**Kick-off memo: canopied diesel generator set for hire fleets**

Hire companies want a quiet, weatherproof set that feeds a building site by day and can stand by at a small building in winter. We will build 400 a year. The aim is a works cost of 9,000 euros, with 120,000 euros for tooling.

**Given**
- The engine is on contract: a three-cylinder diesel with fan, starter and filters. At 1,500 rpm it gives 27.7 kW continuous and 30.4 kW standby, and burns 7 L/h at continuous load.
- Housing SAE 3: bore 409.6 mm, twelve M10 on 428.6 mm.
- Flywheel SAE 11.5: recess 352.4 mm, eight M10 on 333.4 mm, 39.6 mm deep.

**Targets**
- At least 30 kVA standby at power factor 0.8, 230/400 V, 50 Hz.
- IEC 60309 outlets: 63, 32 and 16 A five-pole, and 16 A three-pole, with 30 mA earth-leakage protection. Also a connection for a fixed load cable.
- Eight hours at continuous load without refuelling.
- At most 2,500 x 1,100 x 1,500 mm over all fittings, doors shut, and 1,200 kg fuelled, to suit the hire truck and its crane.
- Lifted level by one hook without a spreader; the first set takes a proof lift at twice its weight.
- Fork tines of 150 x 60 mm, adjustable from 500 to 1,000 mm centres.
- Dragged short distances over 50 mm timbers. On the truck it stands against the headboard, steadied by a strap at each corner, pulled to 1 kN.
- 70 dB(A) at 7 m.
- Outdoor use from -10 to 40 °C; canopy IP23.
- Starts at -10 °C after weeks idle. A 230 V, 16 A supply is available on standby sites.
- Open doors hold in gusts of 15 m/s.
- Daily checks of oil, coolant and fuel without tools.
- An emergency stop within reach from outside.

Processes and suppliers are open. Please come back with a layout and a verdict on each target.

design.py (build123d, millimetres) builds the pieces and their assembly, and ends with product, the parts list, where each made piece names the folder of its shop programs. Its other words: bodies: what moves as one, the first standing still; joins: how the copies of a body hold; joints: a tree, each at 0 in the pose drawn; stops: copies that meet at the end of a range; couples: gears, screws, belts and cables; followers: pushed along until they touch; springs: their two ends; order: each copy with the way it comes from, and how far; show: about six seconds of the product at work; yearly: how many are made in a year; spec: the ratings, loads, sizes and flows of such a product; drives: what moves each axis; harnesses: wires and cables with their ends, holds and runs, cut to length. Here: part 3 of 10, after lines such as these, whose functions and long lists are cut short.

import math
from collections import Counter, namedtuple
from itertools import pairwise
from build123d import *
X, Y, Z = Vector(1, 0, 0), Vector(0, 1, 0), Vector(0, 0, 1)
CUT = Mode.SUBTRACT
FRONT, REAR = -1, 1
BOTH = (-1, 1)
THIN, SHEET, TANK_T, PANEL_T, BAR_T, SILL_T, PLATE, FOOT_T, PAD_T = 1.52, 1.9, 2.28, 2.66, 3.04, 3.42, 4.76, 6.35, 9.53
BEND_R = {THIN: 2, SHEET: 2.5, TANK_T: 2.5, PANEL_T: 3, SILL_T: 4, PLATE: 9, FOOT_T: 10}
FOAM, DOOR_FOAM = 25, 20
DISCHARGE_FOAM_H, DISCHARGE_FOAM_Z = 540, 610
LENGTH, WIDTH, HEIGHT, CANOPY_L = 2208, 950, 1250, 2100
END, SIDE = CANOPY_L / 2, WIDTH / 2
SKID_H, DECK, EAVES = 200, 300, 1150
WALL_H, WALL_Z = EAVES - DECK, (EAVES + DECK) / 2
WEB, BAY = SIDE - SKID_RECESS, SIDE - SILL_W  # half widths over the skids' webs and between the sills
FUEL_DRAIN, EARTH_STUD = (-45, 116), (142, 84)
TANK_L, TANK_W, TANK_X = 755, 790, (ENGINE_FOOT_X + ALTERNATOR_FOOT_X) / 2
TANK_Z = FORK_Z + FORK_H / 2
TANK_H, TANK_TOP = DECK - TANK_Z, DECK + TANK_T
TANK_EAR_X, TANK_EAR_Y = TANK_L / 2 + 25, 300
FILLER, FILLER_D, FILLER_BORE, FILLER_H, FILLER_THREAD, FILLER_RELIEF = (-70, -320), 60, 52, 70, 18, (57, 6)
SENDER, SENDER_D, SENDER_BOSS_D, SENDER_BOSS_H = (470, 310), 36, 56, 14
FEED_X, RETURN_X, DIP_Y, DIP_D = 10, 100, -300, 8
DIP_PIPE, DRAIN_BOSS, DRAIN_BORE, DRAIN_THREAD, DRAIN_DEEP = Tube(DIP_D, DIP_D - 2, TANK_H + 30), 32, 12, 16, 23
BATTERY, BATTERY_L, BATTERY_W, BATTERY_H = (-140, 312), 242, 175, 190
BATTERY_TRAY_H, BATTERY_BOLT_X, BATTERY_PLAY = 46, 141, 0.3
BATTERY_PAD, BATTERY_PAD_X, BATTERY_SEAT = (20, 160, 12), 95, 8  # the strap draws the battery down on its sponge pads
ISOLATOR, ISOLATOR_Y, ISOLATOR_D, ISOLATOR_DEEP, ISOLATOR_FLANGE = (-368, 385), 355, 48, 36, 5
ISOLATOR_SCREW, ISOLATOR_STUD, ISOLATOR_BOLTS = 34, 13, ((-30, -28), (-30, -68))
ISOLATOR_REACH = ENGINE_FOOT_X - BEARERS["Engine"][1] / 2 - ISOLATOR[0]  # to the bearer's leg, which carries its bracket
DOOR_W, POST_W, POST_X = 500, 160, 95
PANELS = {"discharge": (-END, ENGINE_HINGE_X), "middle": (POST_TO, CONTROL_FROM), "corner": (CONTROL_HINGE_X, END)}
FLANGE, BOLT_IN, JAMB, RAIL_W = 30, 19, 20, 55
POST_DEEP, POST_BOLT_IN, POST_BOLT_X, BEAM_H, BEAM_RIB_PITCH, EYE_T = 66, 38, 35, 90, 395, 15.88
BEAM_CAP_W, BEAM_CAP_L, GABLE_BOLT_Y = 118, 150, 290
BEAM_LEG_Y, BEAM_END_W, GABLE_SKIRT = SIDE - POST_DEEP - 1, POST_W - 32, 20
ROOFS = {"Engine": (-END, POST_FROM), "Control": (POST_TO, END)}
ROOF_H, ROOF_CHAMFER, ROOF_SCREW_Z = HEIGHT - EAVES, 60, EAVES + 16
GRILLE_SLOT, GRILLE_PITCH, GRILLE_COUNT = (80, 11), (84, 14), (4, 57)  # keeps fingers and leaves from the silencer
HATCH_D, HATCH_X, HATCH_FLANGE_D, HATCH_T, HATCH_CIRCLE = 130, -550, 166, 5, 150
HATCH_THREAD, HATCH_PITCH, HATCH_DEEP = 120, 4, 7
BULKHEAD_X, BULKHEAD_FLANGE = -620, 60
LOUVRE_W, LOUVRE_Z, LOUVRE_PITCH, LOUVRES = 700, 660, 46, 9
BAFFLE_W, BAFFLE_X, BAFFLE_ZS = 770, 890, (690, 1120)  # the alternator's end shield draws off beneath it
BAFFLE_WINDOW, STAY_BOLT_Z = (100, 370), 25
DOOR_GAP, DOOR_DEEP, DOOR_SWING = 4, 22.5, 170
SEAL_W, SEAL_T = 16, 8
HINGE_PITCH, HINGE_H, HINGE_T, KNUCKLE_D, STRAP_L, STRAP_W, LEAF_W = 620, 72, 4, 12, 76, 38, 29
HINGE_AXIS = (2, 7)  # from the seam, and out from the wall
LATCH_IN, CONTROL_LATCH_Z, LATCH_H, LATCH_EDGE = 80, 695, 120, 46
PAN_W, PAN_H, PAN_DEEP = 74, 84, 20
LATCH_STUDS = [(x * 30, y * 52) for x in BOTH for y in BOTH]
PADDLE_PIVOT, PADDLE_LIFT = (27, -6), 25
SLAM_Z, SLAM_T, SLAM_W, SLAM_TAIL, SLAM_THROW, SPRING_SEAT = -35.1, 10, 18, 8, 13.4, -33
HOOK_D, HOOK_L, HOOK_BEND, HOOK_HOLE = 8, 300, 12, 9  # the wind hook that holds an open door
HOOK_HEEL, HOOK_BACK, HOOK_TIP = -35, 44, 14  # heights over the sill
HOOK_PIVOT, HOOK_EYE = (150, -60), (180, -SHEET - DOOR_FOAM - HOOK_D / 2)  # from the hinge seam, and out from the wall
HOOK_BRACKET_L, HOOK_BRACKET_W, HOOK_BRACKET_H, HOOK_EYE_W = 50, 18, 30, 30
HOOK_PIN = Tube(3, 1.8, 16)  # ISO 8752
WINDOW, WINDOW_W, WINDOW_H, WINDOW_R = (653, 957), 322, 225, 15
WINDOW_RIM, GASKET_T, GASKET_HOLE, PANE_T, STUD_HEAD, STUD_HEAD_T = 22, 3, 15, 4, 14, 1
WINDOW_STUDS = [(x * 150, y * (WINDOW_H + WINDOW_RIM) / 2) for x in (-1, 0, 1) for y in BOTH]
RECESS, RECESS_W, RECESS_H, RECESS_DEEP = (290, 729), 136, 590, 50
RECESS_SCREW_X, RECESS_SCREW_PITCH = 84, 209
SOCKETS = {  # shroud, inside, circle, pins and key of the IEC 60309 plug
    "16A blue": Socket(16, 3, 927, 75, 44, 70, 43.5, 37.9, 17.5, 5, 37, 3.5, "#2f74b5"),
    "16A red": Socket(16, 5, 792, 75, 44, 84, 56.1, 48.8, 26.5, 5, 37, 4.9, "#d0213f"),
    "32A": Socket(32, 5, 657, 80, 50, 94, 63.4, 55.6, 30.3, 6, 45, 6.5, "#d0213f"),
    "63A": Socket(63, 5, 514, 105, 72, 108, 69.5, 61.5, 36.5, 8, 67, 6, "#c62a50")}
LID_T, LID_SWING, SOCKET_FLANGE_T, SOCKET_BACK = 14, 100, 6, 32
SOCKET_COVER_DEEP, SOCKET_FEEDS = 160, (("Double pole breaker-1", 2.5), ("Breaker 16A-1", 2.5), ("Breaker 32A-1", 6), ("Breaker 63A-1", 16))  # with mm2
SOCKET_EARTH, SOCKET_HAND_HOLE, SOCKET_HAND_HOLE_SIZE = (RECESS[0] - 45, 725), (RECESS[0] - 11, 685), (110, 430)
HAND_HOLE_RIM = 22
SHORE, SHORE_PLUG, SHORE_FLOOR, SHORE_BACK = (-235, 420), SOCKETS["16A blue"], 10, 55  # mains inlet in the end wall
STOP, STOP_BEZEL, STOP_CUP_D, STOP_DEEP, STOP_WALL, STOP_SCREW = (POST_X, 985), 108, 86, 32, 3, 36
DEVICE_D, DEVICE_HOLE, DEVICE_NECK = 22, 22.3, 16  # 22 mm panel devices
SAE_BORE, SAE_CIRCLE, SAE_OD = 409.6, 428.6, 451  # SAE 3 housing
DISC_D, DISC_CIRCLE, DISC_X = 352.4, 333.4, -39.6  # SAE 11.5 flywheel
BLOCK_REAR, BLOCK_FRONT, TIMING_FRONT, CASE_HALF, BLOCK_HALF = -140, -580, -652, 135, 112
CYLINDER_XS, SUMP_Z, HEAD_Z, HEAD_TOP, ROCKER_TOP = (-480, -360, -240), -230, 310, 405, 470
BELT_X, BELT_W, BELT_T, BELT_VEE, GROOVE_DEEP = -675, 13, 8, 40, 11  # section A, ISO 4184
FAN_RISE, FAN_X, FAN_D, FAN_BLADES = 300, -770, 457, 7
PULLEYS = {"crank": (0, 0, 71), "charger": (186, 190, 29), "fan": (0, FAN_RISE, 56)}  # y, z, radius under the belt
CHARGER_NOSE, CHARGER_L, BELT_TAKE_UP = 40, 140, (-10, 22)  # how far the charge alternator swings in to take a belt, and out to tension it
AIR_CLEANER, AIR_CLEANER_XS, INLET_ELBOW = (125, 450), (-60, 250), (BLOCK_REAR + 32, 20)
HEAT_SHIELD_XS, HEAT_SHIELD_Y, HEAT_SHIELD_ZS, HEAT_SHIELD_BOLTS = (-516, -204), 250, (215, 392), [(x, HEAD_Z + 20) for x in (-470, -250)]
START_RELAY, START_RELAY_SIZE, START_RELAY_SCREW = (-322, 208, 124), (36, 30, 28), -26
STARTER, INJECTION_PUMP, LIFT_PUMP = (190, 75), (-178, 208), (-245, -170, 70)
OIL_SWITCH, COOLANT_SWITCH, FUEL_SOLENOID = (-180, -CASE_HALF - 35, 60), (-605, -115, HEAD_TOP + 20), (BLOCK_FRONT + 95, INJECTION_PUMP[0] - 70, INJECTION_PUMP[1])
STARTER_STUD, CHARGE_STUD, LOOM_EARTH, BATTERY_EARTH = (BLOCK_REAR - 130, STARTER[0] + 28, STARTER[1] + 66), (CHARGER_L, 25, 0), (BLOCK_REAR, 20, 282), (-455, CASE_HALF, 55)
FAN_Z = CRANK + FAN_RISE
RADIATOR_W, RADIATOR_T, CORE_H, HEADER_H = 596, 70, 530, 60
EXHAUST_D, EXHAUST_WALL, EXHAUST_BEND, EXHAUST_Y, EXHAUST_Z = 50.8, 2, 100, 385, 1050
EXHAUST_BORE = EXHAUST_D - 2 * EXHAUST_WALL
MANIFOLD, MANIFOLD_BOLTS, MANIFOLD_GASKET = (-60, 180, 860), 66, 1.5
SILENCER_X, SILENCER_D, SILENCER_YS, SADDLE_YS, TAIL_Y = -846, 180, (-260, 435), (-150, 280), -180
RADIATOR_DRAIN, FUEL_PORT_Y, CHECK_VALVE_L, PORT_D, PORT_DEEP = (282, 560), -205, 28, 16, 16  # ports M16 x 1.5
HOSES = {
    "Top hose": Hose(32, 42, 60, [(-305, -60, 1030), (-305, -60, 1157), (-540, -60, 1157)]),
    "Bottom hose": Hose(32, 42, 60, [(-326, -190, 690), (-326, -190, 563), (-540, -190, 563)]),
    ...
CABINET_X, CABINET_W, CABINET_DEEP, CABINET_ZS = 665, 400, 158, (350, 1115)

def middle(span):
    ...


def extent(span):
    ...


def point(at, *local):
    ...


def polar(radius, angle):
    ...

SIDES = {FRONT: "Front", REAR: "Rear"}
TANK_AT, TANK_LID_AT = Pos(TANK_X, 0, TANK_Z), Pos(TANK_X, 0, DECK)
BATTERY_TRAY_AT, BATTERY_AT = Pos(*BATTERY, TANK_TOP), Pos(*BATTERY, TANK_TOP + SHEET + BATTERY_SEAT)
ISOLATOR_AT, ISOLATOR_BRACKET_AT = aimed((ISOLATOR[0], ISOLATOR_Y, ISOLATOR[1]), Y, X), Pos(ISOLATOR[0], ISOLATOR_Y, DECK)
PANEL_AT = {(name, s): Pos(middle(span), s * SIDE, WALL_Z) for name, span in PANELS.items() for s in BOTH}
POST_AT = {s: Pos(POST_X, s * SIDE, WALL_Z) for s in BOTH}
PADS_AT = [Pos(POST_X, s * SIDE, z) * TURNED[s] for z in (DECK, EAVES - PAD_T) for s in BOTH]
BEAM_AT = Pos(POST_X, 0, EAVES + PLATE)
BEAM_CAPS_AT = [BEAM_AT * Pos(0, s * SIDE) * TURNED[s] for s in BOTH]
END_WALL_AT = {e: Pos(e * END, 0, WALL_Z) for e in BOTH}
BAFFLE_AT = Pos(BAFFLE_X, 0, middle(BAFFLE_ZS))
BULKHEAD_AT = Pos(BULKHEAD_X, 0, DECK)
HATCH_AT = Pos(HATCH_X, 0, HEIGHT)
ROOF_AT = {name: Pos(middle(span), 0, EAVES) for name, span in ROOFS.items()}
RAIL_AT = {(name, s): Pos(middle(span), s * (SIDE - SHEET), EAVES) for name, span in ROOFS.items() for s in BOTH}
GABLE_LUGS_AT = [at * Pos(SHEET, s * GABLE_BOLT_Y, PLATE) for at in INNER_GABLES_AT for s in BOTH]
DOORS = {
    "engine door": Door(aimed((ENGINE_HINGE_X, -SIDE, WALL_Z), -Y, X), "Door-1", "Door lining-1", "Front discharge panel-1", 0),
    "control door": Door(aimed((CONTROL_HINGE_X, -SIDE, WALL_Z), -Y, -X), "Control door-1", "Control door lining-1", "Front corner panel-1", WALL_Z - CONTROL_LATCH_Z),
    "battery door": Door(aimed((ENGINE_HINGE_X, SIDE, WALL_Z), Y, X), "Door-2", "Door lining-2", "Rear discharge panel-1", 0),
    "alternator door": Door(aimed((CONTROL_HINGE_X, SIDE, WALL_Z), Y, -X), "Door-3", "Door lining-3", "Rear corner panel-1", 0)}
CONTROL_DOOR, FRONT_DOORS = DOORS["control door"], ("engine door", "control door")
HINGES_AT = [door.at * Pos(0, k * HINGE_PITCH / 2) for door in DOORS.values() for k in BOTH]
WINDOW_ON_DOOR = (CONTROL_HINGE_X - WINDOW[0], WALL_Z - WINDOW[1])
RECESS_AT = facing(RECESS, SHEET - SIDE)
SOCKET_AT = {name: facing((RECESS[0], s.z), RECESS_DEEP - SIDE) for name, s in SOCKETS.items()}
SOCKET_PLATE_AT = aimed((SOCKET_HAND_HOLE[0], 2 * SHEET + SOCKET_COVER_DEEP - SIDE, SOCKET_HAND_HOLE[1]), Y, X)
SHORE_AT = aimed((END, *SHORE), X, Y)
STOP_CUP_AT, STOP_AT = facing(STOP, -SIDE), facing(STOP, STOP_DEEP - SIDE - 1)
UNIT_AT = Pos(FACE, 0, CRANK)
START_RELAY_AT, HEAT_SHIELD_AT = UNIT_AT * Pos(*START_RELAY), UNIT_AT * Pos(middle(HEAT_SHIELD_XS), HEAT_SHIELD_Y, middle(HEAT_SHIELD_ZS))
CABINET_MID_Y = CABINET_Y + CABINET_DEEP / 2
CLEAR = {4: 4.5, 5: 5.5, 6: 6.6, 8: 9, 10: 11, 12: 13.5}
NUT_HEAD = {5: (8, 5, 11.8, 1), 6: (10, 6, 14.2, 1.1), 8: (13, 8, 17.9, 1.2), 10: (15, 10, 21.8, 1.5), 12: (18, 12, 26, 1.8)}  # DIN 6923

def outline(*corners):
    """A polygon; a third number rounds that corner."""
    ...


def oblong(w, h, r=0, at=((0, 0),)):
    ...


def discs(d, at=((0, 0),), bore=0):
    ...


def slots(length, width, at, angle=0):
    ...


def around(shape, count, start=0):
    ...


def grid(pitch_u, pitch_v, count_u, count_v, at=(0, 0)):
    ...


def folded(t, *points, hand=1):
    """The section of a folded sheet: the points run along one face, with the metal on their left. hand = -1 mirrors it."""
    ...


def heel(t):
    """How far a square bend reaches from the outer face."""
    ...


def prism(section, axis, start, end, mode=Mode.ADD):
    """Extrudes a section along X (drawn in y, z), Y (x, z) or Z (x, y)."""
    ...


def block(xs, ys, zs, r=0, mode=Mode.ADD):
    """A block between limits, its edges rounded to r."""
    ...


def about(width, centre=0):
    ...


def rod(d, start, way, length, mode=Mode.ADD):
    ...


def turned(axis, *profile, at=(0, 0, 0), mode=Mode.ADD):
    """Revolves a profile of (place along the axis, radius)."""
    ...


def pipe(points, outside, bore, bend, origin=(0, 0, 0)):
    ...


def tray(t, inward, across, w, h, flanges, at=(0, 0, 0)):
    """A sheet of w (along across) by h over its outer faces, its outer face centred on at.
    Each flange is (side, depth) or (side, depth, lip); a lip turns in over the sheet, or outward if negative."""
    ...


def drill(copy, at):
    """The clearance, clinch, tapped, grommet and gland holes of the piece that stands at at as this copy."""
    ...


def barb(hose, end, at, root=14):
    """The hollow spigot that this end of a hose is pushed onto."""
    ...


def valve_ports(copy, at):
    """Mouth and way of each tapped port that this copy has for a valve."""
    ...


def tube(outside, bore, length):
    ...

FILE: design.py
def tank_section():
    half = TANK_W / 2 - TANK_T
    return outline((-half, TANK_T, BEND_R[TANK_T]), (half, TANK_T, BEND_R[TANK_T]), (half, TANK_H), (-half, TANK_H))


def make_tank_end():
    with BuildPart() as part:
        prism(tank_section(), X, *about(TANK_T))
    return part.part


def make_tank_baffle():
    with BuildPart() as part:
        prism(tank_section(), X, *about(TANK_T))
        prism(discs(60, grid(260, TANK_H, 3, 2, (0, TANK_H / 2))), X, *about(TANK_T), CUT)  # fuel passes below, air above
    return part.part


def make_tank_lid():
    with BuildPart() as part:
        prism(oblong(TANK_L + 8, TANK_W + 10, 4), Z, 0, TANK_T)
        prism(oblong(2 * TANK_EAR_X + 24, 36, 6, grid(0, 2 * TANK_EAR_Y, 1, 2)), Z, 0, TANK_T)
        for d, (x, y) in ((FILLER_BORE, FILLER), (SENDER_D + 2, SENDER), (DIP_D + 0.2, (FEED_X, DIP_Y)), (DIP_D + 0.2, (RETURN_X, DIP_Y))):
            rod(d, (x - TANK_X, y, 0), Z, TANK_T, CUT)
        drill("Tank lid-1", TANK_LID_AT)
    return part.part


def make_filler_neck():
    r, bore, (relief_d, relief_w), run_out = FILLER_D / 2, FILLER_BORE / 2, FILLER_RELIEF, FILLER_H - FILLER_THREAD
    with BuildPart() as part:
        turned(Z, (0, bore), (0, r), (FILLER_H - 1.5, r), (FILLER_H, r - 1.5), (FILLER_H, bore))  # M60 x 2
        prism(discs(FILLER_D + 2, bore=relief_d), Z, run_out - relief_w, run_out, CUT)
    return part.part


def make_sender_boss():
    with BuildPart() as part:
        prism(discs(SENDER_BOSS_D, bore=SENDER_D), Z, 0, SENDER_BOSS_H)  # M36 x 1.5
        chamfer(part.edges().group_by(Axis.Z)[-1].sort_by(SortBy.RADIUS)[-1], 1)
    return part.part


def make_dip_pipe():
    return tube(*DIP_PIPE)


def make_drain_boss():
    with BuildPart() as part:
        block(about(DRAIN_BOSS), about(DRAIN_BOSS), (-DRAIN_BOSS / 2, TANK_Z - FUEL_DRAIN[1]))
        rod(DRAIN_BORE, (0, 0, 0), Z, TANK_Z, CUT)
        rod(DRAIN_THREAD, (0, -DRAIN_BOSS / 2, 0), Y, DRAIN_DEEP, CUT)  # M16 x 1.5
    return part.part


def make_battery_tray():
    half = BATTERY_L / 2 + BATTERY_PLAY + SHEET
    with BuildPart() as part:
        tray(SHEET, Z, X, 2 * half, BATTERY_W + 2 * (BATTERY_PLAY + SHEET), [(Y, 20), (-Y, 20), *[(X * e, BATTERY_TRAY_H, half - BATTERY_BOLT_X - 11) for e in BOTH]])
        rod(28, (TANK_X - TANK_EAR_X - BATTERY[0], TANK_EAR_Y - BATTERY[1], 0), Z, SHEET, CUT)  # for the tank's bolt
        drill("Battery tray-1", BATTERY_TRAY_AT)
    return part.part


def make_battery_strap():
    half, top = BATTERY_L / 2 + BATTERY_PLAY + SHEET, BATTERY_H + SHEET
    with BuildPart() as part:
        tray(SHEET, -Z, X, 2 * half, 30, [(X * e, top + BATTERY_SEAT + SHEET - BATTERY_TRAY_H, half - BATTERY_BOLT_X - 11) for e in BOTH], (0, 0, top))
        drill("Battery strap-1", BATTERY_AT)
    return part.part


def make_isolator_bracket():
    centre, half, (low, high) = ISOLATOR[1] - DECK, 38, (-84, -12)
    top = centre + ISOLATOR_SCREW + 14
    with BuildPart() as part:
        prism(folded(SILL_T, (ISOLATOR_REACH, -46), (ISOLATOR_REACH, 0), (half, 0)), Z, low, high)
        prism(outline((half, low), (half + 20, low), (half + 20, high), (half, high, 10), (half, top, 12), (-half, top, 12), (-half, high, 20)), Y, -SILL_T, 0)
        prism(discs(ISOLATOR_D + 1, [(0, centre)]), Y, -SILL_T, 0, CUT)
        drill("Isolator bracket-1", ISOLATOR_BRACKET_AT)
    return part.part


# ---- Lifting frame
def post(side):
    with BuildPart() as part:
        tray(SILL_T, Y * -side, X, POST_W, WALL_H, [(X, POST_DEEP), (-X, POST_DEEP)])
        if side == FRONT:
            rod(STOP_CUP_D + 1, (0, 0, STOP[1] - WALL_Z), Y, SILL_T, CUT)
        drill(f"{SIDES[side]} post-1", POST_AT[side])
    return part.part


def make_front_post():
    return post(FRONT)


def make_rear_post():
    return post(REAR)


def make_post_pad():
    with BuildPart() as part:
        prism(oblong(POST_W - 2 * SILL_T, POST_DEEP - SILL_T, BEND_R[SILL_T] + 1, [(0, (POST_DEEP + SILL_T) / 2)]), Z, 0, PAD_T)
        drill("Post pad-1", PADS_AT[0])
    return part.part


def make_lifting_beam():
    with BuildPart() as part:
        tray(PLATE, -Z, X, POST_W, 2 * BEAM_LEG_Y, [(X, BEAM_H), (-X, BEAM_H)])
        prism(oblong(BEAM_END_W, WIDTH), Z, -PLATE, 0)  # the web runs on over the posts
        drill("Lifting beam-1", BEAM_AT)
    return part.part


def make_beam_cap():
    """Bridges the beam's web from the post's bolts to where its legs carry."""
    half, waist = BEAM_CAP_W / 2, SIDE - BEAM_RIB_PITCH + 20
    with BuildPart() as part:
        prism(outline((-half, SILL_T, 5), (half, SILL_T, 5), (half, waist, 20), (half - 25, BEAM_CAP_L, 20), (25 - half, BEAM_CAP_L, 20), (-half, waist, 20)), Z, 0, PAD_T)
        drill("Beam cap-1", BEAM_CAPS_AT[0])
    return part.part


def make_beam_rib():
    """Carries the pull of the eye and of the posts from the beam's web into its legs."""
    half, deep, snipe = POST_W / 2 - PLATE, BEAM_H - 15, BEND_R[PLATE] + 1
    with BuildPart() as part:
        prism(oblong(2 * half, deep, at=[(0, -deep / 2)]), Y, *about(FOOT_T))
        chamfer(part.edges().filter_by(Axis.Y).group_by(Axis.Z)[-1], snipe)
    return part.part


def make_lifting_eye():
    half, crown, centre = POST_W / 2 - 16, 42, ROOF_H - PLATE - 42
    with BuildPart() as part:
        with BuildSketch(Plane.XZ):
            Polygon((-half, 0), (half, 0), (half, 8), (crown * 0.88, centre + crown * 0.47), (-crown * 0.88, centre + crown * 0.47), (-half, 8), align=None)
            with Locations((0, centre)):
                Circle(crown)
                Circle(22.5, mode=CUT)
        extrude(amount=EYE_T / 2, both=True)
    return part.part


# ---- Walls and roof
def side_panel(name, side):
    """A lip that turns outward is a door's jamb; one that turns in takes the end wall."""
    edges = {"discharge": [(-X, FLANGE, FLANGE), (X, FLANGE, -JAMB)], "middle": [(-X, FLANGE), (X, FLANGE, -JAMB)], "corner": [(-X, FLANGE, -JAMB), (X, FLANGE, FLANGE)]}
    with BuildPart() as part:
        tray(SHEET, Y * -side, X, extent(PANELS[name]), WALL_H, [(Z, FLANGE), (-Z, FLANGE), *edges[name]])
        if (name, side) == ("middle", FRONT):
            prism(oblong(RECESS_W, RECESS_H, 3, [(RECESS[0] - middle(PANELS[name]), RECESS[1] - WALL_Z)]), Y, 0, SHEET, CUT)
        drill(f"{SIDES[side]} {name} panel-1", PANEL_AT[name, side])
    return part.part


def make_front_discharge_panel():
    return side_panel("discharge", FRONT)


def make_rear_discharge_panel():
    return side_panel("discharge", REAR)


def make_front_middle_panel():
    return side_panel("middle", FRONT)


def make_rear_middle_panel():
    return side_panel("middle", REAR)


def make_front_corner_panel():
    return side_panel("corner", FRONT)


def make_rear_corner_panel():
    return side_panel("corner", REAR)


def make_discharge_end_wall():
    with BuildPart() as part:
        tray(SHEET, X, Y, WIDTH - 2 * FLANGE, WALL_H, [(way, FLANGE) for way in (Y, -Y, Z, -Z)])
        drill("Discharge end wall-1", END_WALL_AT[-1])
    return part.part


def make_inlet_end_wall():
    high = LOUVRES * LOUVRE_PITCH
    with BuildPart() as part:
        tray(SHEET, -X, Y, WIDTH - 2 * FLANGE, WALL_H, [(way, FLANGE) for way in (Y, -Y, Z, -Z)])
        prism(oblong(LOUVRE_W, high, 10, [(0, LOUVRE_Z + high / 2 - WALL_Z)]), X, -SHEET, 0, CUT)
        prism(discs(round(SHORE_PLUG.shroud) + 2, [(SHORE[0], SHORE[1] - WALL_Z)]), X, -SHEET, 0, CUT)
        drill("Inlet end wall-1", END_WALL_AT[1])
    return part.part


def make_louvre_blade():
    with BuildPart() as part:
        prism(folded(THIN, (0, 0), (0, 14), (-40, 54)), Y, *about(LOUVRE_W + 40))
    return part.part


def make_inlet_baffle():
    with BuildPart() as part:
        tray(SHEET, X, Y, BAFFLE_W, extent(BAFFLE_ZS), [(Y * s, END - SHEET - BAFFLE_X, -20) for s in BOTH])
        prism(oblong(*BAFFLE_WINDOW, 10, [(SHEET + FOAM + BAFFLE_WINDOW[0] / 2, 0)]), Y, *about(BAFFLE_W), CUT)  # the air leaves on all four sides
        prism(oblong(50, 60, 8, [(CABINET_MID_Y, CABINET_ZS[1] + STAY_BOLT_Z - 15 - middle(BAFFLE_ZS))]), X, 0, SHEET)  # ear for the cabinet's stay
        drill("Inlet baffle-1", BAFFLE_AT)
    return part.part

def make_bulkhead():
    high, crest = HEIGHT - SHEET - DECK, SIDE - ROOF_CHAMFER - 5
    with BuildPart() as part:
        tray(SHEET, -X, Y, WIDTH - 2 * SHEET, high, [(way, BULKHEAD_FLANGE) for way in (Y, -Y, Z, -Z)], (0, 0, high / 2))
        for s in BOTH:  # notches clear the walls' flanges, the roof rails and the roof's slopes
            block((-BULKHEAD_FLANGE, 0), (s * (SIDE - FLANGE - 3), s * SIDE), (0, 10), mode=CUT)
            notch = [(SIDE, WALL_H - 8), (crest, WALL_H - 8), (crest, WALL_H + 6), (SIDE - 10, WALL_H + 6), (SIDE - 10, high - ROOF_CHAMFER), (crest, high - 7), (crest, high), (SIDE, high)]
            prism(outline(*[(s * y, z) for y, z in notch]), X, -BULKHEAD_FLANGE, 0, CUT)
        prism(oblong(CORE_H, CORE_H, 10, [(0, FAN_Z - DECK)]), X, -SHEET, 0, CUT)
        prism(discs(EXHAUST_D + 14, [(EXHAUST_Y, EXHAUST_Z - DECK)]), X, -SHEET, 0, CUT)
        drill("Bulkhead-1", BULKHEAD_AT)
    return part.part


def roof_rail(name, side):
    with BuildPart() as part:
        prism(folded(SHEET, (0, 34), (0, 0), (RAIL_W, 0), hand=-side), X, *about(extent(ROOFS[name]) - 6))
        drill(f"{SIDES[side]} {name.lower()} rail-1", RAIL_AT[name, side])
    return part.part


def make_front_engine_rail():
    return roof_rail("Engine", FRONT)


def make_rear_engine_rail():
    return roof_rail("Engine", REAR)


def make_front_control_rail():
    return roof_rail("Control", FRONT)


def make_rear_control_rail():
    return roof_rail("Control", REAR)


def roof_section():
    half = [(SIDE, 0), (SIDE, ROOF_H - ROOF_CHAMFER), (SIDE - ROOF_CHAMFER, ROOF_H)]
    return folded(SHEET, *half, *[(-y, z) for y, z in half[::-1]])


def make_engine_roof():
    centre = middle(ROOFS["Engine"])
    tail = (SILENCER_X - centre, TAIL_Y)
    grille = [(x, y) for x, y in grid(*GRILLE_PITCH, *GRILLE_COUNT, (tail[0], 0)) if abs(x - tail[0]) > GRILLE_PITCH[0] or abs(y - TAIL_Y) > 42]
    with BuildPart() as part:
        prism(roof_section(), X, *about(extent(ROOFS["Engine"])))
        drill("Engine roof-1", ROOF_AT["Engine"])
        for opening in (discs(EXHAUST_D + 14, [tail]), discs(HATCH_D, [(HATCH_X - centre, 0)]), oblong(*GRILLE_SLOT, at=grille)):
            prism(opening, Z, ROOF_H - 5, ROOF_H + 1, CUT)
    return part.part


def make_control_roof():
    with BuildPart() as part:
        prism(roof_section(), X, *about(extent(ROOFS["Control"])))
        drill("Control roof-1", ROOF_AT["Control"])
    return part.part


def gable(*lower_edge):
    """The plate that closes a roof's end, above this half of its lower edge."""
    inset, r = SHEET * math.tan(math.radians(22.5)), BEND_R[SHEET]
    half = [*lower_edge, (BAY + 4, 0), (SIDE - SHEET, 0), (SIDE - SHEET, ROOF_H - ROOF_CHAMFER - inset, r), (SIDE - ROOF_CHAMFER - inset, ROOF_H - SHEET, r)]
    prism(outline(*half, *[(-y, *rest) for y, *rest in half[::-1]]), X, 0, SHEET)


def make_end_gable():
    relief = heel(SHEET) + 2
    with BuildPart() as part:
        prism(folded(SHEET, (0, relief), (0, 0), (FLANGE, 0)), Y, -BAY, BAY)
        gable((BAY + 4, relief))
    return part.part


def make_inner_gable():
    with BuildPart() as part:
        gable((BAY + 4, -GABLE_SKIRT, 3))
    return part.part


def make_gable_lug():
    with BuildPart() as part:
        prism(folded(SHEET, (0, 30), (0, 0), (42, 0)), Y, *about(50))
        drill("Gable lug-1", GABLE_LUGS_AT[0])
    return part.part


def make_trough_seal():
    """Fills the gutter between a gable and the beam's shoulder, and runs on over the posts, so that rain leaves at the trough's ends."""
    with BuildPart() as part:
        block((0, heel(PLATE)), about(2 * BEAM_LEG_Y), (2 - heel(PLATE), -0.5))
        prism(discs(2 * heel(PLATE), [(heel(PLATE), -heel(PLATE))]), Y, *about(WIDTH), CUT)
        for s in BOTH:
            block((0, (POST_W - BEAM_END_W) / 2), (s * BEAM_LEG_Y, s * (SIDE - SILL_T)), (-PLATE, -0.5))
    return part.part


def lining(w, h, t=FOAM):
    with BuildPart() as part:
        prism(oblong(w, h), Z, 0, t)
    return part.part


def make_discharge_lining():
    return lining(320, DISCHARGE_FOAM_H)


def make_jamb_lining():
    return lining(76, 540)


def make_middle_lining():
    return lining(170, 660)


def make_end_wall_lining():
    return lining(790, DISCHARGE_FOAM_H)


def make_baffle_lining():
    return lining(BAFFLE_W - 20, extent(BAFFLE_ZS) - 60)


def make_engine_roof_lining():
    return lining(460, 2 * BAY)


def make_control_roof_lining():
    return lining(800, 2 * BAY)


# ---- Doors
def door_leaf(door):
    with BuildPart() as part:
        tray(SHEET, -Z, X, DOOR_W - 2 * DOOR_GAP, WALL_H - 2 * DOOR_GAP, [(way, DOOR_DEEP) for way in (X, -X, Y, -Y)], (DOOR_W / 2, 0, 0))
        prism(oblong(PAN_W + 14, PAN_H + 2, 4, [(DOOR_W - LATCH_IN - 6, door.latch_y)]), Z, -SHEET, 0, CUT)  # long enough to tip the latch in
        prism(slots(9.5, CLEAR[5], [(DOOR_W - LATCH_IN + x - 2, door.latch_y + y) for x, y in LATCH_STUDS]), Z, -SHEET, 0, CUT)
        if door is CONTROL_DOOR:
            prism(oblong(WINDOW_W, WINDOW_H, WINDOW_R, [WINDOW_ON_DOOR]), Z, -SHEET, 0, CUT)
        drill(door.leaf, door.at)
    return part.part


def make_door():
    return door_leaf(DOORS["engine door"])


def make_control_door():
    return door_leaf(CONTROL_DOOR)


def door_lining(door):
    depths = (-SHEET - DOOR_FOAM, -SHEET)
    with BuildPart() as part:
        prism(oblong(DOOR_W - 2 * JAMB - 8, WALL_H - 2 * JAMB - 8, at=[(DOOR_W / 2, 0)]), Z, *depths)
        prism(oblong(140, 40, 10, grid(0, HINGE_PITCH, 1, 2)), Z, *depths, CUT)
        prism(oblong(HOOK_EYE_W + 6, 2 * HOOK_BRACKET_H + 4, 3, grid(0, WALL_H, 1, 2, (HOOK_EYE[0], 0))), Z, *depths, CUT)
        prism(oblong(2 * LATCH_IN + 100, LATCH_H + 14, 10, [(DOOR_W, door.latch_y)]), Z, *depths, CUT)
        if door is CONTROL_DOOR:
            prism(oblong(WINDOW_W + 2 * WINDOW_RIM + 6, WINDOW_H + 2 * WINDOW_RIM + 6, 10, [WINDOW_ON_DOOR]), Z, *depths, CUT)
    return part.part


def make_door_lining():
    return door_lining(DOORS["engine door"])


def make_control_door_lining():
    return door_lining(CONTROL_DOOR)


def window_layer(t, is_frame, hole=7):
    with BuildPart() as part:
        with BuildSketch():
            RectangleRounded(WINDOW_W + 2 * WINDOW_RIM, WINDOW_H + 2 * WINDOW_RIM, WINDOW_R)
            if is_frame:
                RectangleRounded(WINDOW_W, WINDOW_H, WINDOW_R, mode=CUT)
            with Locations(*WINDOW_STUDS):
                Circle(hole / 2, mode=CUT)
        extrude(amount=t)
    return part.part


def make_window_gasket():
    return window_layer(GASKET_T, True, GASKET_HOLE)


def make_window_pane():
    return window_layer(PANE_T, False)


def make_window_frame():
    return window_layer(SHEET, True)


def make_door_seal():
    with BuildPart() as part:
        with BuildSketch():
            RectangleRounded(DOOR_W - 6, WALL_H - 6, 3)
            RectangleRounded(DOOR_W - 6 - 2 * SEAL_W, WALL_H - 6 - 2 * SEAL_W, 3, mode=CUT)
        extrude(amount=SEAL_T)
    return part.part


def swung(pivot, angle, *points):
    """Points of a section, turned about a pivot."""
    return [tuple(Vector(pivot) + (Vector(p) - Vector(pivot)).rotate(Axis.Z, angle))[:2] for p in points]


def make_hinge_leaf():
    x, z = HINGE_AXIS
    near, far = swung(HINGE_AXIS, DOOR_SWING, (x + 9, HINGE_T), (x + 15, HINGE_T))
    with BuildPart() as part:
        prism(oblong(LEAF_W - 7, HINGE_H, 4, [(-(LEAF_W + 7) / 2, 0)]), Z, 0, HINGE_T)
        for s in BOTH:
            ys = (s * (STRAP_W / 2 + 0.2), s * HINGE_H / 2)
            prism(outline((-12, 0), (x, z - 5), (x, z + 5), (-12, HINGE_T)), Y, *ys)
            prism(discs(KNUCKLE_D, [HINGE_AXIS]), Y, *ys)
        prism(discs(6, [HINGE_AXIS]), Y, *about(HINGE_H))
        prism(outline(near, far, (far[0], 1), (near[0] - 1, 1)), Y, *about(24))  # the open door's strap lands here
        drill("Hinge leaf-1", HINGES_AT[0])
    return part.part


def make_hinge_strap():
    x, half = HINGE_AXIS[0], STRAP_W / 2
    with BuildPart() as part:
        prism(outline((x + 2, -half), (40, -half, 60), (STRAP_L, -9, 8), (STRAP_L, 9, 8), (40, half, 60), (x + 2, half)), Z, 0, HINGE_T)
        prism(discs(KNUCKLE_D, [HINGE_AXIS]), Y, -half, half)
        prism(discs(6.1, [HINGE_AXIS]), Y, -half, half, CUT)
        drill("Hinge strap-1", HINGES_AT[0])
    return part.part


def make_latch_pan():
    half, (x, z) = LATCH_H / 2, PADDLE_PIVOT
    with BuildPart() as part:
        prism(outline((LATCH_EDGE, -half, 12), (LATCH_EDGE, half, 12), (-54, half, 12), (-88, 0, 16), (-54, -half, 12)), Z, 0, 3)
        chamfer(part.edges().group_by(Axis.Z)[-1], 1.5)
        prism(oblong(PAN_W, PAN_H, 6), Z, -PAN_DEEP, 0)
        block(about(PAN_W), about(SLAM_W + 6), (SLAM_Z - SLAM_T / 2 - 3, -PAN_DEEP))  # the bolt's guide
        prism(oblong(PAN_W - 3, PAN_H - 3, 5), Z, 1.5 - PAN_DEEP, 3, CUT)
        block((SPRING_SEAT, PAN_W), about(SLAM_W + 0.2), about(SLAM_T + 0.2, SLAM_Z), mode=CUT)
        finger = swung(PADDLE_PIVOT, -PADDLE_LIFT, (x - 2.5, z - 5), (x - 2.5, z - 30))
        prism(outline(*finger, (x + 2.5, finger[1][1]), (x + 2.5, finger[0][1])), Y, *about(9), CUT)  # its ends stop the paddle's finger
        prism(discs(4, [PADDLE_PIVOT]), Y, *about(PAN_H - 1))
        rod(22, (-60, 0, 3), Z, 3)  # key barrel
        block(about(2, -60), about(10), (3, 6), mode=CUT)
        prism(discs(5, LATCH_STUDS), Z, -10, 0)
    return part.part


def make_latch_paddle():
    x, z = PADDLE_PIVOT
    with BuildPart() as part:
        prism(oblong(50, PAN_H - 4, 4, [(x - 21, 0)]), Z, -2, 1)
        prism(discs(10, [PADDLE_PIVOT]), Y, *about(PAN_H - 4))
        block(about(5, x), about(8), (SLAM_Z - 3, z))
        prism(discs(4.1, [PADDLE_PIVOT]), Y, *about(PAN_H), CUT)
    return part.part


def make_latch_bolt():
    tip, (low, high) = LATCH_IN - JAMB + 8, about(SLAM_T, SLAM_Z)
    with BuildPart() as part:
        prism(outline((SLAM_TAIL, low), (tip - 10, low), (tip, high - 1), (tip, high), (SLAM_TAIL, high)), Y, *about(SLAM_W))
        block((PADDLE_PIVOT[0] - 2.5, PADDLE_PIVOT[0] + SLAM_THROW + 4), about(9), (low, high), mode=CUT)
    return part.part


def make_latch_spring():
    return tube(8, 6.4, SLAM_TAIL - SPRING_SEAT)


def make_wind_hook():
    with BuildPart() as part:
        pipe([(0, 0, HOOK_HEEL), (0, 0, HOOK_BACK), (HOOK_L, 0, HOOK_BACK), (HOOK_L, 0, HOOK_TIP)], HOOK_D, 0, HOOK_BEND)
        chamfer(part.faces().filter_by(Plane.XY).edges(), 1)
        prism(discs(HOOK_PIN.outside, [(0, HOOK_PIN.outside / 2)]), Y, *about(2 * HOOK_D), CUT)
    return part.part


def make_hook_bracket():
    half = HOOK_BRACKET_L / 2
    with BuildPart() as part:
        prism(folded(TANK_T, (half, 0), (half, HOOK_BRACKET_H), (-half, HOOK_BRACKET_H), (-half, 0)), Y, *about(HOOK_BRACKET_W))
        rod(HOOK_HOLE, (0, 0, 0), Z, HOOK_BRACKET_H, CUT)
    return part.part


def make_hook_eye():
    with BuildPart() as part:
        prism(folded(TANK_T, (-SHEET, -20), (-SHEET, 0), (HOOK_EYE[1] - HOOK_EYE_W / 2, 0)), Y, *about(HOOK_EYE_W))
        fillet(part.edges().filter_by(Axis.Z).group_by(Axis.X)[0], 10)
        rod(HOOK_HOLE + 1, (HOOK_EYE[1], 0, 0), -Z, TANK_T, CUT)
    return part.part


# ---- Socket recess and stop button
def make_socket_frame():
    with BuildPart() as part:
        prism(oblong(2 * RECESS_SCREW_X + 26, 3 * RECESS_SCREW_PITCH + 26, 5), Z, -SHEET, 0)
        prism(oblong(RECESS_W, RECESS_H, 3), Z, -SHEET, 0, CUT)
        drill("Socket frame-1", RECESS_AT)
    return part.part


def make_socket_box():
    with BuildPart() as part:
        tray(SHEET, Z, X, RECESS_W + 2 * SHEET, RECESS_H + 2 * SHEET, [(way, RECESS_DEEP - SHEET) for way in (X, -X, Y, -Y)], (0, 0, -RECESS_DEEP))
        for s in SOCKETS.values():
            rod(round(s.shroud) + 2, (0, s.z - RECESS[1], -RECESS_DEEP), Z, SHEET, CUT)
        drill("Socket box-1", RECESS_AT)
    return part.part


def make_socket_cover():
    deep, lip = SOCKET_COVER_DEEP, 22
    with BuildPart() as part:
        tray(SHEET, Z, X, RECESS_W + 10 + lip, RECESS_H + 12, [(X, deep, -lip), (-X, deep, lip), (Y, deep), (-Y, deep)], (-lip / 2, 0, -SHEET - deep))
        prism(oblong(*SOCKET_HAND_HOLE_SIZE, 15, [(SOCKET_HAND_HOLE[0] - RECESS[0], SOCKET_HAND_HOLE[1] - RECESS[1])]), Z, -SHEET - deep, -deep, CUT)
        drill("Socket cover-1", RECESS_AT)
    return part.part


def back_plate(copy, at, hole):
    with BuildPart() as part:
        prism(oblong(*(size + 2 * HAND_HOLE_RIM for size in hole), 6), Z, 0, SHEET)
        drill(copy, at)
    return part.part


def make_socket_back_plate():
    return back_plate("Socket back plate-1", SOCKET_PLATE_AT, SOCKET_HAND_HOLE_SIZE)


def lid_pivot(s):
    return s.ring / 2 + 5, s.height + 5


def ring_seat(s):
    """The groove of the lid in which its bayonet ring is captive."""
    r = 0.36 * s.ring
    return [(s.height, r), (s.height + 2, r), (s.height + 2, r - 2), (s.height + 6, r - 2)]


def make_socket(name):
    s = SOCKETS[name]
    y, z = lid_pivot(s)
    floor = s.height - s.pin_l - 1
    with BuildPart() as part:
        prism(oblong(s.flange, s.flange, 6), Z, 0, SOCKET_FLANGE_T)
        rod(s.shroud + 9, (0, 0, 0), Z, s.height)
        rod(round(s.shroud), (0, 0, 0), -Z, SOCKET_BACK)
        block(about(13), (-s.shroud / 2 - s.key - 3, 0), (0, s.height))
        block(about(12), (0, y + 9), (z - 17, z - 9))  # the lid's lug, with its stop
        prism(outline((y - 4, z - 9), (y + 9, z - 9), *swung((y, z), -LID_SWING, (y - 8, z + 4), (y - 3, z + 4)), (y, z + 3), (y - 4, z)), X, *about(12))
        prism(discs(4, [(y, z)]), X, *about(26))
        prism(discs(s.shroud + 1.2, bore=s.inside - 2), Z, floor, s.height, CUT)  # IEC 60309: room for the plug's shroud and key
        block(about(7), (-s.shroud / 2 - s.key - 0.5, -s.shroud / 2 + 1), (floor, s.height), mode=CUT)
        for k in range(s.poles):
            rod(s.pin + 2 * (k == 0) + 0.1, (*polar(s.circle / 2, k * 360 / s.poles - 90), floor), Z, s.height, CUT)
        drill(f"Socket {name}-1", SOCKET_AT[name])
    return part.part


def make_socket_lid(name):
    s = SOCKETS[name]
    y, z = lid_pivot(s)
    with BuildPart() as part:
        turned(Z, (s.height, 0), *ring_seat(s), (s.height + 6, 0.36 * s.ring), (s.height + LID_T, 0.35 * s.ring, 5), (s.height + LID_T, 0))
        for xs in ((-12, -6.2), (6.2, 12)):
            block(xs, (0.3 * s.ring, y), (z + 1, z + 4))
            prism(discs(8, [(y, z)]), X, *xs)
        block(about(24), (0.3 * s.ring, y - 6), (z + 1, z + 4))
        prism(discs(4.2, [(y, z)]), X, *about(26), CUT)
    return part.part


def make_socket_ring(name):
    s = SOCKETS[name]
    skirt = s.shroud / 2 + s.key + 4.5
    with BuildPart() as part:
        turned(Z, (s.height - 3, skirt), (s.height - 3, s.ring / 2), (s.height + 6, s.ring / 2, 2), *ring_seat(s)[::-1], (s.height, skirt))
        prism(around(discs(6, [(s.ring / 2 + 2, 0)]), 12, 15), Z, s.height - 3, s.height + 6, CUT)
    return part.part


def make_shore_inlet():
    s, mouth = SHORE_PLUG, SHORE_FLOOR + SHORE_PLUG.pin_l
    with BuildPart() as part:
        prism(oblong(s.flange, s.flange, 6), Z, 0, SOCKET_FLANGE_T)
        turned(Z, (-SHORE_BACK, 0), (-SHORE_BACK, 10, 3), (-SOCKET_BACK - 8, 10), (-SOCKET_BACK - 8, s.shroud / 2, 6), (mouth, s.shroud / 2), (mouth, s.inside / 2), (SHORE_FLOOR, s.inside / 2), (SHORE_FLOOR, 0))  # IEC 60309
        block(about(6), (-s.shroud / 2 - s.key, 1 - s.shroud / 2), (mouth - 16, mouth - 1))
        for k in range(s.poles):
            r = s.pin / 2 + (k == 0)
            turned(Z, (SHORE_FLOOR, 0), (SHORE_FLOOR, r), (mouth - 1, r, 1.5), (mouth - 1, 0), at=(*polar(s.circle / 2, k * 360 / s.poles - 90), 0))
        drill("Shore inlet-1", SHORE_AT)
    return part.part


def make_shore_cap():
    s, mouth = SHORE_PLUG, SHORE_FLOOR + SHORE_PLUG.pin_l
    r, bore = s.shroud / 2 + s.key + 2, s.shroud / 2 - 0.5  # stretches over the shroud
    with BuildPart() as part:
        turned(Z, (mouth - 22, bore), (mouth - 22, r), (mouth + 3, r, 3), (mouth + 3, 0), (mouth, 0), (mouth, bore))
        block(about(7), (-s.shroud / 2 - s.key - 0.5, 0), (0, mouth), mode=CUT)
    return part.part


def make_stop_cup():
    r, floor = STOP_CUP_D / 2, -STOP_DEEP
    with BuildPart() as part:
        prism(oblong(STOP_BEZEL, STOP_BEZEL, 30), Z, 0, STOP_WALL)
        turned(Z, (0, 0), (0, r), (floor - STOP_WALL, r - 5, 5), (floor - STOP_WALL, 0))
        turned(Z, (STOP_WALL, 0), (STOP_WALL, r - STOP_WALL + 0.5), (floor, r - STOP_WALL - 4.5, 2), (floor, 0), mode=CUT)
        rod(DEVICE_HOLE, (0, 0, floor), -Z, STOP_WALL, CUT)
        drill("Stop cup-1", STOP_CUP_AT)
    return part.part


def make_stop_legend():
    return tube(60, DEVICE_HOLE, 1)


def make_stop_body():
    with BuildPart() as part:
        turned(Z, (-DEVICE_NECK, 0), (-DEVICE_NECK, DEVICE_D / 2), (0, DEVICE_D / 2), (0, 14.75), (11, 14.75, 1.2), (11, 7.1), (7, 7.1), (7, 9.1), (-1, 9.1), (-1, 0))
    return part.part


def make_stop_head():
    with BuildPart() as part:
        turned(Z, (4, 0), (4, 9), (7, 9), (7, 7), (20, 7), (20, 20, 1.5), (39, 20, 9.5), (39, 0))
    return part.part


def make_contact_block():
    with BuildPart() as part:
        prism(oblong(30, 34, 2), Z, *about(8, -DEVICE_NECK))
        prism(oblong(9.8, 40, at=grid(20, 0, 2, 1)), Z, -45, -DEVICE_NECK - 4)
        rod(DEVICE_D, (0, 0, -DEVICE_NECK), Z, 4, CUT)
        prism(discs(6.6, grid(20, 30, 2, 2)), Z, -45, -42, CUT)  # terminal screws
    return part.part


def make_ring_nut(d):
    with BuildPart() as part:
        prism(discs(d + 7, bore=d), Z, -6, 0)
        prism(around(discs(3, [(d / 2 + 3.5, 0)]), 12), Z, -6, 0, CUT)
    return part.part


def make_hatch_ring():
    r, bore, rim = HATCH_D / 2 - 0.5, HATCH_THREAD / 2, HATCH_FLANGE_D / 2
    with BuildPart() as part:
        turned(Z, (-HATCH_DEEP, bore), (-HATCH_DEEP, r), (0, r), (0, rim), (HATCH_T, rim, 2), (HATCH_T, bore))
        drill("Hatch ring-1", HATCH_AT)
    return part.part


def make_coolant_hatch():
    """Screws into its ring by a pin key in two blind holes; its smooth lid gives a hand no hold."""
    r, top = HATCH_THREAD / 2, HATCH_T + 4
    with BuildPart() as part:
        turned(Z, (top, 0), (top, r + 8, 3), (HATCH_T, r + 8), (HATCH_T, r), (-HATCH_DEEP, r), (-HATCH_DEEP, 0))
        turned(Z, (-HATCH_DEEP, 0), (-HATCH_DEEP, r - 12), (top - 3, r - 15, 4), (top - 3, 0), mode=CUT)
        prism(discs(6, grid(2 * r - 12, 0, 2, 1)), Z, top - 6, top, CUT)
    return part.part


# ---- Engine, bought complete with its accessories
def make_engine():
    length, (fan_y, fan_z, _) = (BLOCK_FRONT, BLOCK_REAR), PULLEYS["fan"]
    with BuildPart() as part:
        case = [(CASE_HALF, -70), (CASE_HALF, 110, 20), (BLOCK_HALF, 150, 20), (BLOCK_HALF, HEAD_TOP, 8)]
        prism(outline(*case, *[(-y, *rest) for y, *rest in case[::-1]]), X, *length)  # crankcase, block and head
        block(length, about(2 * BLOCK_HALF + 8), about(6, HEAD_Z - 40))
        block(length, about(2 * CASE_HALF - 6), (-80, -68))
        prism(outline((-120, -75), (-100, SUMP_Z, 25), (100, SUMP_Z, 25), (120, -75)), X, BLOCK_FRONT, BLOCK_REAR - 20)  # sump
        block((BLOCK_FRONT + 15, BLOCK_REAR - 15), (-55, 95), (HEAD_TOP - 25, ROCKER_TOP), 20)  # rocker cover
        rod(50, (CYLINDER_XS[0], 20, ROCKER_TOP), Z, 20)  # oil filler
        for x in CYLINDER_XS:
            rod(22, (x, -82, HEAD_TOP), Z, 45)  # injector
            rod(40, (x, BLOCK_HALF - 3, 200), Y, 3, CUT)  # core plug
        for x in (BLOCK_FRONT + 160, BLOCK_REAR - 160):  # ribs over the main bearings
            block(about(12, x), (0, CASE_HALF + 6), (-66, 20), 3)
        prism(discs(14, [(x, 20) for x in CYLINDER_XS[1:]]), Z, ROCKER_TOP, ROCKER_TOP + 8)
        pipe([(BLOCK_REAR - 150, 10 - CASE_HALF, -40), (BLOCK_REAR - 150, -160, -10), (BLOCK_REAR - 150, -235, 110)], 10, 0, 40)  # dipstick
        prism(discs(30, [(-241, 120)], 20), X, *about(6, BLOCK_REAR - 150))
        for x in (BLOCK_FRONT + 2, BLOCK_REAR - 10):  # lifting lugs
            prism(oblong(50, 90, 20, [(50, HEAD_TOP + 15)]), X, x, x + 8)
            prism(discs(26, [(50, HEAD_TOP + 36)]), X, x, x + 8, CUT)
        prism(outline((-110, -70, 30), (110, -70, 30), (BLOCK_HALF, 230, 30), (-120, 275, 30), (-235, 265, 45), (-235, 150, 45), (-135, 90, 30)), X, BLOCK_FRONT - 22, BLOCK_FRONT)  # timing case
        prism(outline((-90, -60, 40), (90, -60, 40), (105, 220, 40), (70, 400, 20), (-70, 400, 20), (-130, 220, 40)), X, TIMING_FRONT, BLOCK_FRONT - 22)
        turned(X, (BELT_X + 15, 0), (BELT_X + 15, 30), (TIMING_FRONT, 36), (TIMING_FRONT, 62), (BLOCK_FRONT, 62), (BLOCK_FRONT, 0), at=(0, fan_y, fan_z))  # water pump
        inlet, outlet = (point(UNIT_AT.inverse(), *HOSES[name].points[0]) for name in ("Bottom hose", "Top hose"))
        pipe([inlet + Z * 8, (inlet.X, inlet.Y, fan_z), (inlet.X, -40, fan_z)], 36, 0, 45)
        block((outlet.X - 28, BLOCK_FRONT + 10), about(60, outlet.Y), (HEAD_Z + 45, outlet.Z - 8), 10)  # thermostat housing
        barb("Bottom hose", 0, UNIT_AT)
        barb("Top hose", 0, UNIT_AT)
        rod(24, OIL_SWITCH, Y, 35)
        rod(18, COOLANT_SWITCH, Y, 25)
        block((BLOCK_REAR - 10, INLET_ELBOW[0] + 34), (-45, INLET_ELBOW[1]), (HEAD_Z + 25, AIR_CLEANER[1] + 34), 6)  # inlet elbow
        turned(X, (BLOCK_REAR, 0), (BLOCK_REAR, 190), (BLOCK_REAR + 25, 218), (-26, 218), (-26, SAE_OD / 2), (0, SAE_OD / 2), (0, 0))  # flywheel housing
        rod(112, (BLOCK_REAR, *STARTER), X, 70)
        rod(SAE_BORE, (0, 0, 0), -X, 112, CUT)  # SAE 3
        rod(70.2, (0, 0, 0), -X, -BELT_X, CUT)
        rod(20.1, (BELT_X, fan_y, fan_z), X, 60, CUT)
        for mouth, way in valve_ports("Engine-1", UNIT_AT):
            rod(PORT_D, mouth, way, PORT_DEEP, CUT)
        drill("Engine-1", UNIT_AT)
    return part.part


def vee(x, top, deep):
    """The flanks of the belt or of its groove, from the radius top inward."""
    narrow = BELT_W / 2 - deep * math.tan(math.radians(BELT_VEE / 2))
    return [(x - BELT_W / 2, top), (x - narrow, top - deep), (x + narrow, top - deep), (x + BELT_W / 2, top)]


def pulley_rim(name, x=0):
    """A pulley's profile from its front face to its back."""
    top = PULLEYS[name][2] + BELT_T
    return [(x - 12, top), *vee(x, top, GROOVE_DEEP), (x + 12, top)]


def make_crankshaft():
    with BuildPart() as part:
        turned(X, (BELT_X - 12, 0), *pulley_rim("crank", BELT_X), (BELT_X + 12, 45), (TIMING_FRONT - 0.2, 45), (TIMING_FRONT - 0.2, 35), (-111.8, 35), (-111.8, 60), (-105, 60),
               (-105, 200), (-90, 200), (-90, 190), (DISC_X + 8, 190), (DISC_X + 8, DISC_D / 2), (DISC_X, DISC_D / 2), (DISC_X, 90), (-66, 90), (-66, 0))  # SAE 11.5 flywheel
        drill("Crankshaft-1", UNIT_AT)
    return part.part


def make_fan_pulley():
    nose = FAN_X + 20 - BELT_X
    with BuildPart() as part:
        turned(X, (nose, 0), (nose, 30), (-12, 30), *pulley_rim("fan"), (12, 20), (14.8, 20), (14.8, 10), (55, 10), (55, 0))
    return part.part


def make_radiator_fan():
    blade = outline((60, -24), (FAN_D / 2 - 4, -46, 14), (FAN_D / 2 - 4, 46, 14), (60, 24))
    with BuildPart() as part:
        turned(X, (-20, 0), (-20, 78, 8), (20, 78), (20, 0))
        for k in range(FAN_BLADES):
            extrude(Rot(k * 360 / FAN_BLADES, 0, 0) * Rot(0, 30, 0) * (Plane.YZ * blade), amount=2, both=True)
    return part.part


def make_charge_pulley():
    with BuildPart() as part:
        turned(X, (-12, 0), *pulley_rim("charger"), (12, 14), (19.8, 14), (19.8, 8.5), (55, 8.5), (55, 0))
    return part.part


def terminal_stud(d, root, way):
    rod(d, root, way, 2 * d + 2)
    extrude(Plane(root, z_dir=way).offset(4) * hexagon(NUT_HEAD[d][0]), amount=0.8 * d)


def make_charge_alternator():
    y, nose = PULLEYS["charger"][0], CHARGER_NOSE / 2
    with BuildPart() as part:
        turned(X, (20, 8.55), (20, nose), (27, nose), (27, 42), (38, 42), (38, 58, 14), (75, 58), (75, 55), (95, 55), (95, 58), (CHARGER_L, 58, 14), (CHARGER_L, 0), (60, 0), (60, 8.55))
        prism(around(oblong(12, 6, at=[(56, 0)]), 12, 15), X, 108, CHARGER_L - 15, CUT)
        # it swings on the lower lug and is clamped in the upper strap's slot; drawn in one
        prism(outline((CASE_HALF - y, -112), (12, -84, 8), (12, -50), (-12, -50), (CASE_HALF - y, -88)), X, 96, 106)
        prism(outline((BLOCK_HALF - y, 56), (BELT_TAKE_UP[1] + 34, 56, 8), (BELT_TAKE_UP[1] + 34, 76, 8), (BLOCK_HALF - y, 76)), X, 96, 102)
        prism(slots(2 * extent(BELT_TAKE_UP) + 9, 9, [(sum(BELT_TAKE_UP), 66)]), X, 96, 102, CUT)
        for z in (-75, 66):
            prism(Pos(0, z) * hexagon(13), X, 90, 100)
        terminal_stud(6, CHARGE_STUD, X)
    return part.part


def make_fan_belt():
    wheels = [(Vector(y, z), r) for y, z, r in PULLEYS.values()]
    corners = []
    for (a, ra), (b, rb) in pairwise([*wheels, wheels[0]]):
        out = (b - a).normalized().rotate(Axis.Z, -math.degrees(math.acos((ra - rb) / (b - a).length)))
        corners += [a + out * ra, b + out * rb]
    with BuildPart() as part:
        with BuildLine():
            for k in range(0, len(corners), 2):
                run = Line(corners[k], corners[k + 1])
                TangentArc(corners[k + 1], corners[(k + 2) % len(corners)], tangent=run % 1)
        with BuildSketch(Plane(corners[0], Z, corners[1] - corners[0])):
            add(outline(*vee(0, BELT_T, BELT_T)))
        sweep()
    return part.part


def make_starter_motor():
    y, z = STARTER
    with BuildPart() as part:
        turned(X, (-230, 0), (-230, 44, 10), (-60, 44), (-45, 52), (0, 52), (0, 0), at=(BLOCK_REAR, y, z))
        rod(54, (BLOCK_REAR - 20, y + 20, z + 58), -X, 110)  # solenoid
        terminal_stud(8, STARTER_STUD, -X)
        block(about(START_RELAY_SIZE[0], START_RELAY[0]), (y - 18, y + 26), (z + 20, START_RELAY[2]))  # seat of the start relay
        drill("Starter motor-1", UNIT_AT)
    return part.part


def make_start_relay():
    w, deep, high = START_RELAY_SIZE
    with BuildPart() as part:
        prism(oblong(w, deep, 2), Z, 0, high)
        prism(oblong(16, 24, 4, [(0, START_RELAY_SCREW + 4)]), Z, 0, 2)
        block(about(19), about(5), (high, high + 8))  # blade fuse
        drill("Start relay-1", START_RELAY_AT)
    return part.part


def make_exhaust_manifold():
    x, y, z = point(UNIT_AT.inverse(), *MANIFOLD)
    with BuildPart() as part:
        block(about(220, x), about(64, y - 12), (z - 72, z - 18), 22)
        for e, port in zip(BOTH, CYLINDER_XS[::2]):
            pipe([(port, BLOCK_HALF, HEAD_Z + 40), (port, y - 12, HEAD_Z + 40), (x + e * 80, y - 12, z - 45)], 44, 0, 32)
        prism(discs(20, HEAT_SHIELD_BOLTS), Y, y - 12, HEAT_SHIELD_Y - THIN)
        block(about(44, x), (BLOCK_HALF + 5, y - 30), (z - 60, z - 20))
        block(about(44, x), (BLOCK_HALF + 5, BLOCK_HALF + 20), (z - 60, HEAD_Z + 58))
        prism(oblong(80, 56, 12, [(port, HEAD_Z + 40) for port in CYLINDER_XS]), Y, BLOCK_HALF, BLOCK_HALF + 10)
        rod(58, (x, y, z - 50), Z, 40)
        prism(oblong(MANIFOLD_BOLTS + 24, MANIFOLD_BOLTS + 24, 12, [(x, y)]), Z, z - 16, z - MANIFOLD_GASKET)
        rod(EXHAUST_BORE, (x, y, z), -Z, 40, CUT)
        drill("Exhaust manifold-1", UNIT_AT)
    return part.part


def make_heat_shield():
    """Keeps the manifold's radiation from the loom, starter, charge alternator and air duct, and hands from the manifold."""
    deep = HEAT_SHIELD_Y - BLOCK_HALF - 18
    with BuildPart() as part:
        tray(THIN, -Y, X, extent(HEAT_SHIELD_XS), extent(HEAT_SHIELD_ZS), [(X, deep), (-X, deep), (-Z, deep)])
        drill("Heat shield-1", HEAT_SHIELD_AT)
    return part.part
